**Background**

Server rooms and IT closets overheat, or grow damp, long before anyone notices. The uninterruptible supplies and power units in the racks can already raise an alarm, but they cannot sense the air around them. We need a small temperature and humidity sensor that plugs into such a host and also reports door, leak or smoke switches.

**Goals**

- Read room air to within 1 °C and 3% RH, from 0 to 50 °C and 10 to 90% RH.
- Take the host's patch cable (RJ45 plug, IEC 60603-7), which also brings 12 V, and pass the line on to the next unit, up to eight in a chain. Each unit may draw 15 mA.
- Accept four volt-free switches on bare wires up to 1.5 mm², connected on site with a small hand tool and the case closed.
- Show at a glance that it is alive.
- Stand on a shelf, or be fixed with what installers carry: 3 mm pan-head screws or 4.8 mm cable ties.

**Constraints**

- At most 75 x 60 x 35 mm, and 55 g so that light fixings hold it.
- Withstand 30 N pushing a plug home, 50 N tugging a cable, 30 N from a plug that misses its socket, and 100 N from a hand leaning on top.
- Once hung, it must not be unhooked by plugging or by a cable tug, nor by an upward knock of 3 N.
- Dry indoor use. The case material must meet UL 94 V-0.
- 20,000 a year, at a factory cost of no more than 12 US dollars each, tooling apart.
- The maker moulds plastics and assembles electronics. Its mould tools open in one straight line, with no side-moving parts, and final assembly is by hand at one bench.

**Design reasoning**

**What the brief asks of a small box**

Two needs pull against each other. The sensing element must feel room air, yet it shares a case with electronics that give off heat. The case must also be open enough to breathe and stiff enough for plugs, tugs and hands.

The worst loads are 50 N outward on one jack, 30 N on the wall between the jacks, and 100 N on the roof or on anything that stands above it.

**Where the cables, wires and air go**

x runs across the case, y to the rear and z up, from the centre of the underside.

| Choice | Option | Verdict |
|---|---|---|
| Jacks | Stacked | 8.3 mm up to the board's top, two 15.7 mm jacks and a 2 mm roof make 41.7 mm; the limit is 35 |
| | One at each end | Pushes the switch wires to a long side, where the air should enter |
| | **Side by side in front** | Chosen; wires leave at the rear and both long sides stay free for vents |
| Air | Small fan | Takes several tens of mA against 15 allowed, and adds cost |
| | **Natural draught** | Chosen |
| Sensing chip | Among the other parts | Reads the board's warmth |
| | Own small board on wires | A second board and hand-soldered wires, against the cost aim |
| | **On a tongue of the main board** | Chosen; costs only a routed slit |

The case is 51 x 66 mm at its seam and 29 mm high. The seam lies near mid-height and crosses the jacks.

**Keeping the chip at room temperature**

The tongue is 4 mm wide and hangs from the board's rear edge. A 1.5 mm slit frees it for 21 mm. Through the laminate alone its resistance is 0.021 / (0.3 x 6.4e-6), about 11,000 K/W. Copper conducts far better, so its tracks must be few and thin, with no copper pour.

The chip sits near the tip, about 7 mm from the nearest lower slots. Standing, the case draws air in through 20 slots along the lower side edges and lets it out through 28 along the upper ones, with four more at the rear. Hung up, the chip's side faces down, so air reaches the chip before the warm parts.

**Vents and windows without side-moving tools**

Each slot cuts across an edge of the case, so it opens both a horizontal and an upright face and still forms along the tool's pull. The jack windows are notches open to the rims of both shells. The wires' gap at the rear is a notch in the lower rim, closed above by the upper shell.

**Holding the board against plugs**

The jacks have at least 0.3 mm of play in their windows, so their load goes into the board. Two dowels, 1.8 mm across in 2.0 mm holes, centre the board under the jacks. Two screws clamp it to posts, and ribs bear it under jacks and terminals.

A 50 N tug on one jack acts 9.7 mm off centre. If the screws gave no help, the nearer dowel would take 50 x 17.7 / 16 = 55 N, or 21 MPa in shear over 2.6 mm². Bending at its foot would reach 55 x 0.7 / 0.59 = 65 MPa, past ABS's yield, so the screws must share the load and the joint needs a test.

**Closing the case and bearing a hand**

A lip on the lower shell enters the upper one with about 0.16 mm of play a side. Two screws rise through deep wells into bosses under the roof. The wells bring the heads up to z 19.4, so the 7 mm board screw serves here too; from the floor it would have to be about 25 mm long. The bosses stand 0.1 mm short of the wells, so the lip seats first.

A rib 5 mm deep joins the bosses under the roof. Another, up to 7 mm deep, backs the post between the jack windows.

The walls are 2 mm. Their skin is about 10,000 mm², so 3 mm walls would add some 10 g and take 49 g past the 55 g limit.

**Hanging that a straight pull cannot undo**

Keyholes running along the plugs' way would slide whenever a plug went in: 30 N against a catch of a few newtons. They therefore run across it, in one line and 21 mm apart, and rigid flanks take plug and cable forces.

Each 3 mm shank passes two sprung jaws with a 2.6 mm waist. Each jaw gives 0.2 mm, a strain of 1.5 x 1.4 x 0.2 / 6.5² = 1.0%. A rib arches over the heads and keeps them off the board. Two slots take a cable tie instead.

The jaws hold an estimated 5 N, which a 50 N tug slanting upward would overcome. On a wall a third 3 mm screw therefore goes through an ear on the side that hangs uppermost, and bears the tug at 50 / (3 x 2) = 8 MPa. The wall above the ear is thickened to lean in towards the seam, so the tool still lifts straight off.

**Switch wires and the sign of life**

Five screw clamps at 5 mm pitch serve four inputs and their common. A 23.8 x 4.8 mm opening in the roof, with a shroud below it, leads the screwdriver to them.

A leaded 3 mm LED stands on a 17 mm spacer, and its dome rises 1.5 mm above the roof. A hand on it presses the LED's 3.8 mm flange onto the spacer with 100 / 10.3 = 9.7 MPa, and a hollow post carries the board beneath.

**Materials and processes at 20,000 a year**

| Piece | Material | Process | What it asks of the shape |
|---|---|---|---|
| Two shells | ABS, V-0 | Injection moulding | Even walls, draft, every opening along the pull |
| Circuit board | FR4, 1.6 mm | Etched, drilled, routed; reflow, then soldering of leaded parts | Surface parts on top only |
| Two jacks | Glass-filled PBT, phosphor bronze | Bought | Standard peg and tail holes |
| Terminal block | PA66, brass, steel | Bought | Room for wires behind, a blade above |
| LED and spacer | Epoxy; PA6 | Bought | Spacer sets the dome's height |
| Capacitor, 470 µF | Aluminium can | Bought | 10.2 mm of height above the board |
| Four screws, 2.2 x 7 | Zinc-plated steel | Bought | 1.8 mm pilots, over 2 diameters of full thread |

**Order at the bench**

1. Fit jacks, terminal block, spacer and LED to the board; solder and test.
2. Lower the board over the dowels and drive two screws from above.
3. Lower the upper shell over jacks and LED.
4. Drive two screws from below, then check against a reference.

**Check against the brief**

| Target | Verdict |
|---|---|
| 1 °C, 3% RH over the range | To be tested. Estimated self-heating is 0.3 K at a typical 0.03 W, but about 1.1 K at the full 0.11 W rating; subtracting only the usual rise would leave 0.8 K at full power and make 90% RH at 20 °C read about 4 points low. So the controller reckons its mean power over the last minutes from the time spent sending and lighting the lamp, takes 10 K per watt off the temperature and works out the humidity for that cooler air; whether one correction serves both standing and hung is to be tested |
| RJ45, chain of eight | Two jacks: met. Eight units take about 73 mA, and the contacts are rated 1.5 A; reporting along the chain to be tested |
| 15 mA | Met on rating: 0.11 W / 12 V = 9 mA. While sending, an estimated peak of 0.3 W, or 25 mA, would exceed it, so a limiter holds the unit's own draw at 13 mA and a 470 µF capacitor carries the rest. The controller sends for at most 50 ms in any 0.5 s. At 10 V the peak is 30 mA, so the capacitor, at its nominal value, falls by at most (30 - 13) mA x 0.05 s / 0.47 mF = 1.8 V, to 10.2 V. There the rated 0.11 W takes 11 mA, and the 2 mA to spare refills it in at most 0.85 mC / 2 mA = 0.43 s. The pause is 0.45 s, too close for an estimated peak and a capacitor that may be 20% small: refilling in time is not shown. The peak has to be measured and the pause lengthened to suit |
| Four switches, 1.5 mm² wire, case closed | Met: clamp openings 2.4 x 2.5 mm |
| Sign of life | Met: a blue lamp blinks 1.5 mm above the roof |
| Shelf, 3 mm screws, 4.8 mm tie | Met: 3.4 mm seats, 5.5 x 2.5 mm tie slots |
| 75 x 60 x 35 mm | Met: 66 x 59 x 30.5 over the screw's ear and the LED |
| 55 g | Met: 49 g, with 6 g left for surface parts and solder |
| 30 N plug, 50 N tug | Not shown: alone, the dowels would yield under the tug. The screws' clamping has to be worked out, and the dowels thickened if it falls short; then to be tested |
| 30 N from a missed plug | To be tested. The braced upper post sees about 15 MPa, but the lower shell's post would see 30 x 6.3 / 2.9 = 65 MPa at its foot if its lip did not come to rest on the brace, about 0.2 mm behind. The stress on reaching it is still to be worked out; if too high, the gap must narrow |
| 100 N on top | To be tested. The rib with a 15 mm strip of roof would see about 46 MPa if it alone carried the load, which is near ABS's yield; the rest of the roof shares it, but its share must be calculated before release, and the rib deepened if that is too small |
| Stays hung | Plugging, and a tug straight out of the jack, meet rigid flanks, where the nearer seat bears at most 50 x 24.7 / 21 = 59 N, or 10 MPa: met. On two screws alone, a 50 N tug slanting upward can overcome the estimated 5 N hold: missed. On a wall the third screw, through the ear, bears it at 8 MPa: met. On a rack the cable tie must bear it; its grip along the post is unproven and has to be tested, with a stop added if it slips. 3 N upward: to be tested |
| UL 94 V-0 case | Met only by an ABS grade rated V-0 down to the lip's 0.8 mm; the supplier has yet to confirm one |
| Straight-opening tools, hand assembly | Met: no side actions, one screw size |
| 12 dollars | Not costed; a priced parts list is due before release. The one-piece board, natural draught, shared screw and catalogue parts serve it |

The price of the open case is that nothing keeps out water or fine dust, so it suits only the dry indoor use in the brief. The model leaves out the board's low surface parts, the limiter among them.

design.py (build123d, millimetres) builds the pieces and their assembly, and ends with product, the parts list, where each made piece names the folder of its shop programs. Its other words: joins: how the copies of a body hold; order: each copy with the way it comes from, and how far; show: about six seconds of the product at work; yearly: how many are made in a year; spec: the ratings, loads, sizes and flows of such a product; tools: tool points with their payload.

FILE: design.py
"""Rack temperature and humidity sensor: two vented shells round a board with two RJ45 jacks."""
from build123d import *


# Case
WIDTH, LENGTH, HEIGHT = 51, 66, 29
SEAM, REVEAL = 14.5, 0.4  # the shells' rims stand apart by a shadow line
LOWER_RIM, UPPER_RIM = SEAM - REVEAL / 2, SEAM + REVEAL / 2
CORNER_R, TOP_R = 2.8, 5
UPPER_DRAFT, LOWER_DRAFT = 5, 3
CAVITY_DRAFT, DRAFT = 1.5, 0.5  # vents and wells let go first, ribs and bosses keep a shell on its core
WALL = 2
LIP_TOP, REBATE, LIP_PLAY, LIP_DRAFT = 16, 0.95, 0.15, 2
GATE_PAD = 6  # on the left the upper shell keeps its full wall down to the rim, where it is fed

# Vents
VENT_W, VENT_FIRST, VENT_PITCH, VENT_L = 1.7, 4.4, 3.35, 9
UPPER_VENTS, UPPER_VENT_X, UPPER_VENT_Z = 7, 17.5, 17.2
SHORT_VENTS, SHORT_VENT_X = 3, 19.2  # beside the lamp
LOWER_VENTS, LOWER_VENT_Z = 5, 7.2
LOWER_VENT_X = 20.5
REAR_VENTS, REAR_VENT_X, REAR_VENT_Y = 2, 14, 28

# Board
BOARD_W, BOARD_L, BOARD_T, BOARD_R, BOARD_TOP = 43, 60, 1.6, 2, 8.3
BOARD_Z = BOARD_TOP - BOARD_T
NOTCH_W = 9  # round the case screws' wells
TONGUE_X, TONGUE_W, TONGUE_TIP, TONGUE_ROOT, SLIT_W = -16.5, 4, 5.5, 26, 1.5  # the sensor's tongue hangs from the cool rear edge
SLIT_X = TONGUE_X + (TONGUE_W + SLIT_W) / 2
SENSOR = (TONGUE_X, VENT_FIRST + 1.5 * VENT_PITCH)  # under closed roof, between the lower and upper vents

# Screws (thread-forming for plastics, blunt, with over 2 d of full thread in the boss), bosses and ribs
SCREW_D, SCREW_L, SCREW_PITCH, SCREW_TIP, HEAD_D, HEAD_H = 2.2, 7, 0.98, 0.4, 4, 1.6
PILOT_D, PILOT_L, CLEAR_D, BOSS_D = 1.8, 6, 2.5, 4.6
WELL_D, WELL_WALL, WELL_TOP, WELL_FLOOR = 5.8, 1.3, 21, 1.6
BOSS_GAP = 0.1  # the lip seats first, and the screws draw it tight
BOSS_X = 16.5
CASE_SCREWS = [(-BOSS_X, 0), (BOSS_X, 0)]
BOARD_SCREWS = [(0, -10.5), (0, 16.5)]
RIB_T, RIB_L, RIB_X, RIB_Y, ROOT_R = 1.2, 6, 8, 25.5, 0.5
DOWEL_D, DOWEL_HOLE, DOWEL_TOP, DOWEL_LEAD = 1.9, 2, 8.1, 0.3
DOWELS = [(-RIB_X, -RIB_Y), (RIB_X, -RIB_Y)]  # centre the jacks in their windows
BEAM_H = 5  # a rib from boss to boss bears the roof
BRACE_L, BRACE_PLAY = 7, 0.25  # backs the posts between the jack windows

# Two keyholes for 3 mm pan heads, in one line across the plugs' way: it hangs with the sensor's side down
KEYHOLE_X, KEYHOLE_Y, KEYHOLE_PITCH = -14.5, -10.5, 21
KEYHOLE_D, KEYHOLE_W, KEYHOLE_RUN = 6.5, 3.4, 8.5
WAIST, JAW_X, JAW_L, JAW_T, JAW_SLANT, JAW_GAP, JAW_R = 2.6, 6.6, 6.5, 1.4, 17, 1, 0.4  # each jaw gives 0.2 to the shank
GUARD_L, HEAD_ROOM, HEAD_WAY, SHUT_DRAFT = 38, 3.2, 1.7, 3  # a rib arches over the heads and keeps them off the board
SEAT_RIB_L, SEAT_RIB_X = 10, KEYHOLE_RUN + (KEYHOLE_D + RIB_T) / 2  # stiffens the floor where a head bears
KEYHOLES = [(KEYHOLE_X + k * KEYHOLE_PITCH, KEYHOLE_Y) for k in range(2)]
TIE_SLOTS, TIE_L, TIE_W = [(0, 1), (0, 7)], 5.5, 2.5  # or a 4.8 mm cable tie straps it to a rack post
EAR, EAR_W, EAR_PAD = (29.5, -24), 8, 0.2  # on a wall a third screw locks it, on the side that hangs uppermost

# RJ45 jack (IEC 60603-7, 8P8C), latch up; y runs in from its face, z up from the board
JACK_X, JACK_Y = 9.7, -32.1
JACK_W, JACK_H = 14.8, 15.7
JACK_L = 18
WINDOW_W, SILL_PLAY, HEAD_PLAY = 15.6, 0.3, 0.4  # room for the tolerances of jack, board and shells
MOUTH_W, MOUTH_H, MOUTH_Z = 11.9, 6.8, 4.1
LATCH_W, LATCH_Z, TAB_W, TAB_Z = 6.3, 12.7, 4.06, 14.8
FLARE_W = 8.2  # the wide step ends short, before the standard's latch slot
KEY_W, KEY_Z, KEY_H = 13.1, 5.6, 4
CHANNEL_W, CHANNEL_Z = 8.2, 0.8
CATCH_Y, STOP_Y, COMB_Y, COMB_L, COMB_SLOT = 2.4, 8.7, 11, 1.5, 0.6
CONTACTS, CONTACT_PITCH, CONTACT_W, CONTACT_T = 8, 1.02, 0.45, 0.35
KNEE_Y, KNEE_Z, CONTACT_L, CONTACT_SLOPE = 4.7, 3, 8.5, 32
RUN_Z = CHANNEL_Z - CONTACT_T  # the housing's floor keeps the contacts off the board's tracks
PEG_D, PEG_HOLE, PEG_SPAN, PEG_Y, PEG_SLIT = 3.15, 3.25, 11.43, 7.5, 0.8
TAIL_PITCH, TAIL_ROWS, TAIL_HOLE, TAIL_L = 1.27, (6.35, 8.89), 0.9, 3.2
JACKS = [(-JACK_X, JACK_Y), (JACK_X, JACK_Y)]
PEGS = [(-PEG_SPAN / 2, PEG_Y), (PEG_SPAN / 2, PEG_Y)]
TAILS = [(((CONTACTS - 1) / 2 - k) * TAIL_PITCH, PEG_Y + TAIL_ROWS[k % 2]) for k in range(CONTACTS)]  # pin 1 first

# Screwdriver opening over the terminal block
ACCESS_Y, ACCESS_L, ACCESS_W, ACCESS_R, ACCESS_CHAMFER = 24, 23.8, 4.8, 1.6, 0.4
SHROUD_Z, SHROUD_STEP = 18.8, 0.1  # a shroud leads the blade down to the block

# Terminal block, 5 poles at 5.00 mm: four inputs and their common
POLES, POLE_PITCH, BLOCK_FRONT, BLOCK_BACK, BLOCK_H = 5, 5, 4, 3.6, 10
FRONT_BEVEL, BACK_BEVEL = 1.4, 0.4
CAGE_W, CAGE_L, CAGE_Z, CAGE_TOP, CAGE_WALL, CAGE_ROOF = 3.8, 4.8, 1.2, 5.8, 0.7, 1.4
PIN_D, PIN_L, PIN_HOLE = 1, 3.8, 1.3
CLAMP_SCREW, CLAMP_L, CLAMP_HEAD, CLAMP_HEAD_H = 2.5, 4.5, 3.6, 1.6
CLAMP_TIP = CAGE_Z + CAGE_WALL  # screwed down, the tip bears on the cage's floor and the head stands clear
WIRE_WINDOW_W, WIRE_WINDOW_Z = 25.4, 9
POLE_XS = [(k - (POLES - 1) / 2) * POLE_PITCH for k in range(POLES)]

# Status lamp, a 3 mm LED (T-1)
LAMP, LAMP_D, LAMP_HOLE = (16, 23.5), 3, 3.4
LAMP_H, FLANGE_D, FLANGE_H = 5.2, 3.8, 1
LEAD_D, LEAD_HOLE, LEAD_PITCH, SPACER_D, SPACER_H = 0.5, 0.8, 2.54, 4.5, 17
LEADS = [(0, -LEAD_PITCH / 2), (0, LEAD_PITCH / 2)]  # cathode first
POST_BORE = 4.8  # a hollow post bears the board under the lamp, clear of its leads

# Capacitor for the peaks while sending, a can for reflow
CAP, CAP_D, CAP_H, CAP_BASE, CAP_BASE_H = (8, 8), 8, 10.2, 8.3, 1

STANDING = (Align.CENTER, Align.CENTER, Align.MIN)
HANGING = (Align.CENTER, Align.CENTER, Align.MAX)
FROM_FACE = (Align.CENTER, Align.MIN, Align.MIN)


def drafted(plan, z0, z1, angle=DRAFT):
    """The plan at z0, extruded to z1 with draft: it narrows on the way."""
    with BuildPart() as bodies:
        for face in plan.faces():
            with BuildPart() as body:
                with BuildSketch(Plane.XY.offset(z0)):
                    add(face)
                extrude(amount=z1 - z0)
                draft(body.faces().filter_by(Plane.XY, reverse=True), Plane((0, 0, z0), z_dir=(0, 0, z1 - z0)), angle)
    return bodies.part


def circles(places, d):
    with BuildSketch() as plan:
        with Locations(*places):
            Circle(d / 2)
    return plan.sketch


def oblongs(places, w, length, r=0):
    with BuildSketch() as plan:
        with Locations(*places):
            Rectangle(w, length)
        if r:
            fillet(plan.vertices(), r)
    return plan.sketch


def outline(inset, rounded=True):
    """The case's plan at the seam."""
    return oblongs([(0, 0)], WIDTH - 2 * inset, LENGTH - 2 * inset, (CORNER_R - inset) * rounded)


def bank(count, first=VENT_FIRST):
    return [first + k * VENT_PITCH for k in range(count)]


def upper_form(inset=0):
    """The outside of the upper shell or, inset by the wall, the room in it."""
    with BuildPart() as form:
        add(drafted(outline(inset, rounded=False), UPPER_RIM, HEIGHT - inset, UPPER_DRAFT))
        fillet(form.edges().group_by(Axis.Z)[-1], TOP_R - inset)
        corners = [e for e in form.edges() if min(abs(e.center().X), abs(e.center().Y)) > WIDTH / 4]
        fillet(corners, CORNER_R - inset)
    return form.part


def lower_form(inset=0, rim=LOWER_RIM):
    """The same for the lower shell."""
    with BuildPart() as form:
        add(drafted(outline(inset, rounded=False), rim, inset, LOWER_DRAFT))
        fillet(form.edges() - form.edges().group_by(Axis.Z)[-1], CORNER_R - inset)
    return form.part


def gate_pad(play=0):
    return oblongs([(-WIDTH / 2, 0)], 3 * WALL, GATE_PAD + 2 * play)


def rebate():
    return drafted(outline(REBATE) - gate_pad(), UPPER_RIM, LIP_TOP, LIP_DRAFT)


def access(grow=0):
    return oblongs([(0, ACCESS_Y)], ACCESS_L + 2 * grow, ACCESS_W + 2 * grow, ACCESS_R + grow)


def upper_windows():
    return drafted(oblongs(JACKS, WINDOW_W, 3 * WALL), UPPER_RIM, BOARD_TOP + JACK_H + HEAD_PLAY)


def lower_windows():
    """Notches through lip and wall for the jacks and, at the rear, for the contact wires."""
    with BuildPart() as windows:
        add(drafted(oblongs(JACKS, WINDOW_W, 3 * WALL), LIP_TOP, BOARD_TOP - SILL_PLAY))
        add(drafted(oblongs([(0, -JACK_Y)], WIRE_WINDOW_W, 3 * WALL), LIP_TOP, WIRE_WINDOW_Z))
    return windows.part


def wells():
    """The screw heads' way up into the lower shell."""
    with BuildPart() as pins:
        add(drafted(circles(CASE_SCREWS, WELL_D), 0, WELL_TOP - WELL_FLOOR, CAVITY_DRAFT))
        fillet(pins.edges().group_by(Axis.Z)[-1], ROOT_R / 2)
    return pins.part


def keyhole():
    """The shank goes from the entry between two sprung jaws, which close behind it, into a rigid seat."""
    with BuildSketch() as plan:
        with Locations(Location((JAW_X, WAIST / 2 + JAW_R), -JAW_SLANT) * Pos(JAW_R, -JAW_R)):  # the room round one jaw
            Polygon((-JAW_L, -KEYHOLE_D / 2), (JAW_GAP, -WAIST / 2), (JAW_GAP, JAW_T + JAW_GAP), (-JAW_L, JAW_T + JAW_GAP),
                    (-JAW_L, JAW_T), (0, JAW_T), (0, 0), (-JAW_L, 0), align=None)
        fillet(plan.vertices(), JAW_R)
        mirror(about=Plane.XZ)
        Circle(KEYHOLE_D / 2)
        with Locations((KEYHOLE_RUN, 0)):
            Circle(KEYHOLE_W / 2)
    return plan.sketch


def head_ways():
    """The arches under the guard rib, open through the floor."""
    places = [(x + KEYHOLE_RUN / 2, y) for x, y in KEYHOLES]
    return drafted(oblongs(places, KEYHOLE_RUN + KEYHOLE_D, HEAD_WAY, ROOT_R), 0, WALL + HEAD_ROOM, SHUT_DRAFT)


def ear():
    """The third screw's ear. The wall above it leans in towards the rim, so that the tool lifts straight off."""
    x, y = EAR
    with BuildPart() as tab:
        add(drafted(oblongs([(x - EAR_W, y)], 3 * EAR_W, EAR_W, CORNER_R), LOWER_RIM, 0))
        above = oblongs([(WIDTH / 2 + EAR_PAD + EAR_W, y)], 2 * EAR_W, 2 * EAR_W)
        add(drafted(above, LOWER_RIM, WALL), mode=Mode.SUBTRACT)
    return tab.part


def make_upper_shell():
    with BuildSketch() as vents:
        for k, y in enumerate(bank(UPPER_VENTS)):
            lamp_side = SHORT_VENT_X if k >= UPPER_VENTS - SHORT_VENTS else UPPER_VENT_X
            with Locations((UPPER_VENT_X, -y), (lamp_side, y)):
                Rectangle(VENT_L, VENT_W, align=(Align.MIN, Align.CENTER))
            with Locations((-UPPER_VENT_X, -y), (-UPPER_VENT_X, y)):
                Rectangle(VENT_L, VENT_W, align=(Align.MAX, Align.CENTER))
        for x in bank(REAR_VENTS, REAR_VENT_X):
            with Locations((-x, REAR_VENT_Y), (x, REAR_VENT_Y)):
                Rectangle(VENT_W, VENT_L, align=(Align.CENTER, Align.MIN))
    with BuildPart() as shell:
        add(upper_form())
        add([upper_form(WALL), rebate(), upper_windows()], mode=Mode.SUBTRACT)
        add(drafted(circles(CASE_SCREWS, BOSS_D), HEIGHT - WALL, WELL_TOP + BOSS_GAP))
        ceiling = shell.faces().filter_by(Plane.XY).sort_by(Axis.Z)[-2]
        fillet([e for root in ceiling.inner_wires() for e in root.edges()], ROOT_R)
        add(drafted(oblongs([(0, WALL + (BRACE_L - LENGTH) / 2)], RIB_T, BRACE_L), HEIGHT - WALL, UPPER_RIM))
        add(drafted(oblongs([(0, 0)], 2 * BOSS_X, RIB_T), HEIGHT - WALL, HEIGHT - WALL - BEAM_H))
        with Locations((0, WALL - LENGTH / 2, UPPER_RIM)):  # the lip enters between wall and brace
            Box(2 * RIB_T, 2 * BRACE_PLAY, LIP_TOP - UPPER_RIM, align=STANDING, mode=Mode.SUBTRACT)
        add(drafted(access(SHROUD_STEP + RIB_T) - access(SHROUD_STEP), HEIGHT - WALL, SHROUD_Z))
        add(drafted(vents.sketch, HEIGHT, UPPER_VENT_Z, CAVITY_DRAFT), mode=Mode.SUBTRACT)
        add(drafted(access(), HEIGHT, HEIGHT - WALL, CAVITY_DRAFT), mode=Mode.SUBTRACT)
        chamfer(shell.faces().sort_by(Axis.Z)[-1].inner_wires()[0].edges(), ACCESS_CHAMFER)
        with Locations(Location((*LAMP, HEIGHT - WALL), (180, 0, 0))):  # a funnel finds the lamp
            CounterSinkHole(LAMP_HOLE / 2, FLANGE_D / 2, WALL, 90)
        with Locations(*[(x, y, WELL_TOP) for x, y in CASE_SCREWS]):
            Cylinder(PILOT_D / 2, PILOT_L, align=STANDING, mode=Mode.SUBTRACT)
    return shell.part


def make_lower_shell():
    with BuildSketch() as vents:
        for y in bank(LOWER_VENTS):
            with Locations((LOWER_VENT_X, -y), (LOWER_VENT_X, y)):
                Rectangle(VENT_L, VENT_W, align=(Align.MIN, Align.CENTER))
        mirror(about=Plane.YZ)
    with BuildPart() as shell:
        add(lower_form())
        add(ear())
        add(drafted(outline(REBATE + LIP_PLAY) - gate_pad(LIP_PLAY), LOWER_RIM, LIP_TOP, LIP_DRAFT))
        add(lower_form(WALL, LIP_TOP), mode=Mode.SUBTRACT)
        add(lower_windows(), mode=Mode.SUBTRACT)
        ribs = GridLocations(2 * RIB_X, 2 * RIB_Y, 2, 2)  # under jacks and terminals
        add(drafted(oblongs(ribs.locations, RIB_T, RIB_L, ROOT_R), WALL, BOARD_Z))
        add(drafted(circles(DOWELS, DOWEL_D), WALL, DOWEL_TOP))
        chamfer(shell.edges(Select.LAST).group_by(Axis.Z)[-1], DOWEL_LEAD)
        add(drafted(circles(BOARD_SCREWS, BOSS_D), WALL, BOARD_Z))
        add(drafted(circles([LAMP], POST_BORE + 2 * RIB_T) - circles([LAMP], POST_BORE), WALL, BOARD_Z))
        add(drafted(circles(CASE_SCREWS, WELL_D + 2 * WELL_WALL), WALL, WELL_TOP, CAVITY_DRAFT))
        floor = shell.faces().filter_by_position(Axis.Z, WALL - 0.01, WALL + 0.01).sort_by(SortBy.AREA)[-1]
        fillet([e for root in floor.inner_wires() for e in root.edges()], ROOT_R)
        add(drafted(oblongs([(0, KEYHOLE_Y)], GUARD_L, RIB_T, ROOT_R), WALL, BOARD_Z))
        add(drafted(oblongs([(x + SEAT_RIB_X, y) for x, y in KEYHOLES], RIB_T, SEAT_RIB_L, ROOT_R), WALL, BOARD_Z))
        with BuildSketch():
            with Locations(*KEYHOLES):
                add(keyhole())
            with Locations(*TIE_SLOTS):
                RectangleRounded(TIE_L, TIE_W, ROOT_R)
        extrude(amount=WALL, mode=Mode.SUBTRACT)
        add([wells(), head_ways(), drafted(vents.sketch, 0, LOWER_VENT_Z, CAVITY_DRAFT)], mode=Mode.SUBTRACT)
        with Locations(*CASE_SCREWS):
            Hole(CLEAR_D / 2)
        with Locations(*BOARD_SCREWS):
            Hole(PILOT_D / 2)
        with Locations(EAR):
            Hole(KEYHOLE_W / 2)
    return shell.part


def board_plan():
    with BuildSketch() as plan:
        RectangleRounded(BOARD_W, BOARD_L, BOARD_R)
        for x, y in CASE_SCREWS:
            SlotCenterPoint((1.5 * x, y), (x, y), NOTCH_W, mode=Mode.SUBTRACT)
        SlotCenterPoint((SLIT_X, TONGUE_ROOT / 2), (SLIT_X, TONGUE_ROOT), SLIT_W, mode=Mode.SUBTRACT)
        for x, y in ((SLIT_X, TONGUE_TIP), (TONGUE_X - TONGUE_W / 2, BOARD_L)):  # air passes all round the tongue
            with Locations((x, 0)):
                Rectangle(BOARD_W, y, align=(Align.MAX, Align.MIN), mode=Mode.SUBTRACT)
        fillet([v for v in plan.vertices() if v.X < SLIT_X and v.Y > 0 and abs(v.Y - TONGUE_ROOT) > SLIT_W], BOARD_R / 2)
    return plan.sketch


def make_board():
    with BuildPart() as board:
        extrude(board_plan(), BOARD_T)
        with Locations(*BOARD_SCREWS):
            Hole(CLEAR_D / 2)
        with Locations(*DOWELS):
            Hole(DOWEL_HOLE / 2)
        with Locations(*JACKS):
            with Locations(*PEGS):
                Hole(PEG_HOLE / 2)
            with Locations(*TAILS):
                Hole(TAIL_HOLE / 2)
        with Locations(*[(x, ACCESS_Y) for x in POLE_XS]):
            Hole(PIN_HOLE / 2)
        with Locations(LAMP):
            with Locations(*LEADS):
                Hole(LEAD_HOLE / 2)
    return board.part


def make_jack_contacts():
    """Eight springs that slope up into the comb, and fan out in the floor to their tails."""
    with BuildPart() as contacts:
        for k, (tail_x, tail_y) in enumerate(TAILS):
            x = ((CONTACTS - 1) / 2 - k) * CONTACT_PITCH
            with BuildSketch(Plane.YZ.offset(x)):
                with BuildLine():
                    tip = Vector(KNEE_Y, KNEE_Z) + Vector(CONTACT_L, 0).rotate(Axis.Z, CONTACT_SLOPE)
                    FilletPolyline((KNEE_Y, RUN_Z), (KNEE_Y, KNEE_Z), tip, radius=2 * CONTACT_T)
                trace(line_width=CONTACT_T)
            extrude(amount=CONTACT_W / 2, both=True)
            with BuildSketch(Plane.XY.offset(RUN_Z)):
                path = [(x, KNEE_Y - CONTACT_T / 2), (x, STOP_Y), (tail_x, COMB_Y), (tail_x, tail_y + CONTACT_W / 2)]
                Polygon(*[(u + CONTACT_W / 2, v) for u, v in path], *[(u - CONTACT_W / 2, v) for u, v in path[::-1]], align=None)
            extrude(amount=CONTACT_T)
            with Locations((tail_x, tail_y, RUN_Z)):
                Box(CONTACT_W, CONTACT_W, RUN_Z + TAIL_L, align=HANGING)
    return contacts.part


def make_jack_housing():
    rooms = [  # width, from y, to y, from z, to z
        (MOUTH_W, 0, STOP_Y, MOUTH_Z, MOUTH_Z + MOUTH_H),
        (KEY_W, 0, STOP_Y, KEY_Z, KEY_Z + KEY_H),
        (FLARE_W, 0, CATCH_Y / 2, MOUTH_Z, LATCH_Z),
        (LATCH_W, 0, CATCH_Y, MOUTH_Z, LATCH_Z),
        (TAB_W, 0, CATCH_Y, MOUTH_Z, TAB_Z),
        (LATCH_W, CATCH_Y, COMB_Y, MOUTH_Z, TAB_Z),
        (CHANNEL_W, 0, COMB_Y, CHANNEL_Z, KEY_Z + KEY_H / 2),
    ]
    with BuildPart() as housing:
        Box(JACK_W, JACK_L, JACK_H, align=FROM_FACE)
        for w, y0, y1, z0, z1 in rooms:
            with Locations((0, y0, z0)):
                Box(w, y1 - y0, z1 - z0, align=FROM_FACE, mode=Mode.SUBTRACT)
        with Locations((0, COMB_Y, CHANNEL_Z)):
            with GridLocations(CONTACT_PITCH, 0, CONTACTS, 1):
                Box(COMB_SLOT, COMB_L, MOUTH_H + 1, align=FROM_FACE, mode=Mode.SUBTRACT)
        with Locations(*PEGS):  # split pegs, without their barbs
            Cylinder(PEG_D / 2, TAIL_L, align=HANGING)
            Box(PEG_SLIT, PEG_HOLE, TAIL_L, align=HANGING, mode=Mode.SUBTRACT)
        add(make_jack_contacts(), mode=Mode.SUBTRACT)
    return housing.part

def make_terminal_housing():
    with BuildPart() as housing:
        with BuildSketch(Plane.YZ):
            Polygon((-BLOCK_BACK, 0), (BLOCK_FRONT, 0), (BLOCK_FRONT, CAGE_TOP), (BLOCK_FRONT - FRONT_BEVEL, BLOCK_H),
                    (BACK_BEVEL - BLOCK_BACK, BLOCK_H), (-BLOCK_BACK, CAGE_TOP), align=None)
        extrude(amount=POLES * POLE_PITCH / 2, both=True)
        with GridLocations(POLE_PITCH, 0, POLES, 1):
            with Locations((0, -CAGE_L / 2, CAGE_Z)):  # room for the clamp, open to the wire
                Box(CAGE_W, 2 * BLOCK_FRONT, CAGE_TOP - CAGE_Z, align=FROM_FACE, mode=Mode.SUBTRACT)
            with Locations((0, 0, BLOCK_H)):
                CounterBoreHole(PIN_D / 2 + 0.05, CAGE_W / 2, BLOCK_H - CAGE_TOP)
    return housing.part


def make_terminal_clamps():
    with BuildPart() as clamps:
        with GridLocations(POLE_PITCH, 0, POLES, 1):
            with Locations((0, 0, CAGE_Z)):
                Box(CAGE_W, CAGE_L, CAGE_TOP - CAGE_Z, align=STANDING)
                Cylinder(PIN_D / 2, CAGE_Z + PIN_L, align=HANGING)
            with Locations((0, 0, CAGE_Z + CAGE_WALL)):  # the wire's way through
                Box(CAGE_W - 2 * CAGE_WALL, CAGE_L, CAGE_TOP - CAGE_ROOF - CAGE_Z - CAGE_WALL, align=STANDING, mode=Mode.SUBTRACT)
            with Locations((0, 0, CAGE_TOP)):
                Hole(CLAMP_SCREW / 2, CAGE_ROOF)
    return clamps.part


def make_terminal_screws():
    with BuildPart() as screws:
        with GridLocations(POLE_PITCH, 0, POLES, 1):
            with Locations((0, 0, CLAMP_TIP + CLAMP_L)):
                Cylinder(CLAMP_SCREW / 2, CLAMP_L, align=HANGING)
                Cylinder(CLAMP_HEAD / 2, CLAMP_HEAD_H, align=STANDING)
            with Locations((0, 0, CLAMP_TIP + CLAMP_L + CLAMP_HEAD_H)):  # slot
                Box(CLAMP_HEAD, 0.6, CLAMP_HEAD_H, mode=Mode.SUBTRACT)
    return screws.part

def make_lamp():
    with BuildPart() as lamp:
        Cylinder(LAMP_D / 2, LAMP_H, align=STANDING)
        fillet(lamp.edges().sort_by(Axis.Z)[-1], LAMP_D / 2 - 0.05)
        Cylinder(FLANGE_D / 2, FLANGE_H, align=STANDING)
        with Locations(*LEADS):
            Cylinder(LEAD_D / 2, SPACER_H + TAIL_L, align=HANGING)
    return lamp.part


def make_lamp_spacer():
    with BuildPart() as spacer:
        Cylinder(SPACER_D / 2, SPACER_H, align=STANDING)
        with Locations(*LEADS):
            Hole(LEAD_HOLE / 2)
    return spacer.part


def make_capacitor():
    with BuildPart() as capacitor:
        Cylinder(CAP_D / 2, CAP_H, align=STANDING)
        Box(CAP_BASE, CAP_BASE, CAP_BASE_H, align=STANDING)
    return capacitor.part


def make_screw():
    with BuildPart() as screw:
        Cylinder(HEAD_D / 2, HEAD_H, align=STANDING)
        fillet(screw.edges().sort_by(Axis.Z)[-1], HEAD_H / 2)
        Cylinder(SCREW_D / 2, SCREW_L, align=HANGING)
        chamfer(screw.edges().sort_by(Axis.Z)[0], SCREW_TIP)
        with Locations((0, 0, HEAD_H)):  # cross recess
            Box(SCREW_D, 0.5, HEAD_H, mode=Mode.SUBTRACT)
            Box(0.5, SCREW_D, HEAD_H, mode=Mode.SUBTRACT)
    return screw.part


if __name__ == "__main__":
    jack, contacts, screw = make_jack_housing(), make_jack_contacts(), make_screw()
    terminals = Location((0, ACCESS_Y, BOARD_TOP))
    assembly = Compound(children=[
        Location() * make_lower_shell(),  # Lower shell-1
        Location() * make_upper_shell(),  # Upper shell-1
        Location((0, 0, BOARD_Z)) * make_board(),  # Circuit board-1
        *[Location((x, y, BOARD_TOP)) * jack for x, y in JACKS],  # Jack housing
        *[Location((x, y, BOARD_TOP)) * contacts for x, y in JACKS],  # Jack contacts
        terminals * make_terminal_housing(),  # Terminal housing-1
        terminals * make_terminal_clamps(),  # Terminal clamps-1
        terminals * make_terminal_screws(),  # Terminal screws-1
        Location((*LAMP, BOARD_TOP)) * make_lamp_spacer(),  # Lamp spacer-1
        Location((*LAMP, BOARD_TOP + SPACER_H)) * make_lamp(),  # Status LED-1
        Location((*CAP, BOARD_TOP)) * make_capacitor(),  # Capacitor-1
        *[Location((x, y, BOARD_TOP)) * screw for x, y in BOARD_SCREWS],  # Board screw
        *[Location((x, y, WELL_TOP - WELL_FLOOR), (180, 0, 0)) * screw for x, y in CASE_SCREWS],  # Case screw
    ])

SHELL = {"material": "ABS V0", "finish": "#4a4c57 plastic"}
JACK = "RJ45 jack 8P8C, right angle, latch up, through-hole, 1.5 A"
BLOCK = f"pcb terminal block, 5 poles at 5.00 mm, screws M{CLAMP_SCREW} x {CLAMP_L}, 2.5 mm2, 300 V, 10 A"
SCREW = {"bought": f"thread-forming pan-head screw for plastics {SCREW_D} x {SCREW_L}, blunt tip, cross recess",
         "material": "zinc steel", "finish": "zinc steel", "grams": 0.3,
         "threads": [{"male": True, "d": SCREW_D, "pitch": -SCREW_PITCH, "from": [0, 0, 0], "to": [0, 0, -SCREW_L]}]}
ABOVE, BELOW = [0, 0, 1], [0, 0, -1]


def clamp_threads(male):
    z0, z1 = (CLAMP_TIP, CLAMP_TIP + CLAMP_L) if male else (CAGE_TOP - CAGE_ROOF, CAGE_TOP)
    return [{"male": male, "d": CLAMP_SCREW, "pitch": 0.45, "from": [x, 0, z0], "to": [x, 0, z1]} for x in POLE_XS]


product = {
    "name": "Rack temperature and humidity sensor",
    "yearly": 20000,
    "pieces": {
        "Lower shell": {"folder": "lower_shell", **SHELL},
        "Upper shell": {"folder": "upper_shell", **SHELL},
        "Circuit board": {"folder": "circuit_board", "material": "FR4", "finish": "green plastic"},
        "Jack housing": {"bought": JACK, "material": "PBT-GF30 V0", "finish": "#1c1c24 plastic", "grams": 4},
        "Jack contacts": {"bought": JACK, "material": "phosphor bronze", "finish": "gold", "grams": 0.3},
        "Terminal housing": {"bought": BLOCK, "material": "pa66", "finish": "green plastic", "grams": 1.3},
        "Terminal clamps": {"bought": BLOCK, "material": "brass, tinned", "finish": "tin", "grams": 2.1, "threads": clamp_threads(False)},
        "Terminal screws": {"bought": BLOCK, "material": "zinc steel", "finish": "zinc steel", "grams": 1, "threads": clamp_threads(True)},
        "Lamp spacer": {"bought": f"nylon LED spacer {SPACER_D} x {SPACER_H}", "material": "PA6", "finish": "black plastic", "grams": 0.3},
        "Status LED": {"bought": "blue LED, 3 mm T-1, 3 V 20 mA, long leads", "material": "epoxy", "finish": "#2f9bff plastic", "grams": 0.15},
        "Capacitor": {"bought": f"aluminium electrolytic capacitor, 470 uF 16 V, surface mount, {CAP_D} x {CAP_H}", "material": "aluminium", "finish": "#b8bbc0 plastic", "grams": 1},
        "Board screw": SCREW,
        "Case screw": SCREW,
    },
    "joins": [[copy, "Circuit board-1", "solder"] for copy in ("Jack contacts-1", "Jack contacts-2", "Terminal clamps-1", "Status LED-1", "Capacitor-1")],
    "order": [
        {"group": "electronics", "steps": [
            {"put": ["Circuit board-1"]},
            {"put": ["Capacitor-1"], "from": ABOVE, "travel": 10},
            {"put": ["Jack housing-1", "Jack contacts-1"], "from": ABOVE, "travel": 10},
            {"put": ["Jack housing-2", "Jack contacts-2"], "from": ABOVE, "travel": 10},
            {"put": ["Terminal housing-1", "Terminal clamps-1", "Terminal screws-1"], "from": ABOVE, "travel": 25},
            {"put": ["Lamp spacer-1"], "from": ABOVE, "travel": 25},
            {"put": ["Status LED-1"], "from": ABOVE, "travel": 25},
        ]},
        {"put": ["Lower shell-1"]},
        {"put": ["@electronics"], "from": ABOVE, "travel": 25},
        {"put": ["Board screw-1", "Board screw-2"], "from": ABOVE, "travel": 35},
        {"put": ["Upper shell-1"], "from": ABOVE, "travel": 25},
        {"put": ["Case screw-1", "Case screw-2"], "from": BELOW, "travel": 30},
    ],
    # The controller's program sets how the lamp blinks
    "show": [{"light": on, "seconds": seconds} for on, seconds in ((False, 1), (True, 1), (False, 0.5), (True, 1), (False, 0.5), (True, 2))],
    "spec": {
        "size": [LENGTH, WIDTH / 2 + EAR[0] + EAR_W / 2, BOARD_TOP + SPACER_H + LAMP_H],  # over the ear and the lamp's dome
        "grams": 49, "volts": 12, "watts": 0.11,
        "mates": [["Jack housing-1", "RJ45 jack"], ["Jack housing-2", "RJ45 jack"]],
        # Unplugged, and its contact wires unscrewed, it lifts off; hung up, its third screw comes out first and it is pushed out of its keyholes' jaws
        "swap": {"pull": ABOVE, "grip": "Upper shell-1", "tools": True},
        # It has no fan: hung up, still air rises through it from the sensor's side; a draught may cross either way
        "air": {"in": [-1, 0, 0], "watts": 0.11, "rise": 1},
        "loads": [
            {"on": "Jack housing-1", "newtons": 30, "way": [0, 1, 0]},  # a plug pushed home
            {"on": "Jack housing-2", "newtons": 50, "way": [0, -1, 0]},  # a tug on a latched cable
            {"on": "Upper shell-1", "newtons": 30, "way": [0, 1, 0], "at": [0, -LENGTH / 2, LIP_TOP]},  # a plug that misses
            {"on": "Upper shell-1", "newtons": 100, "way": BELOW, "at": [0, 0, HEIGHT]},  # a hand leans on it
            {"on": "Status LED-1", "newtons": 100, "way": BELOW},  # or on the lamp's dome
            {"on": "Terminal screws-1", "newtons": 30, "way": BELOW},  # the screwdriver
        ],
    },
}
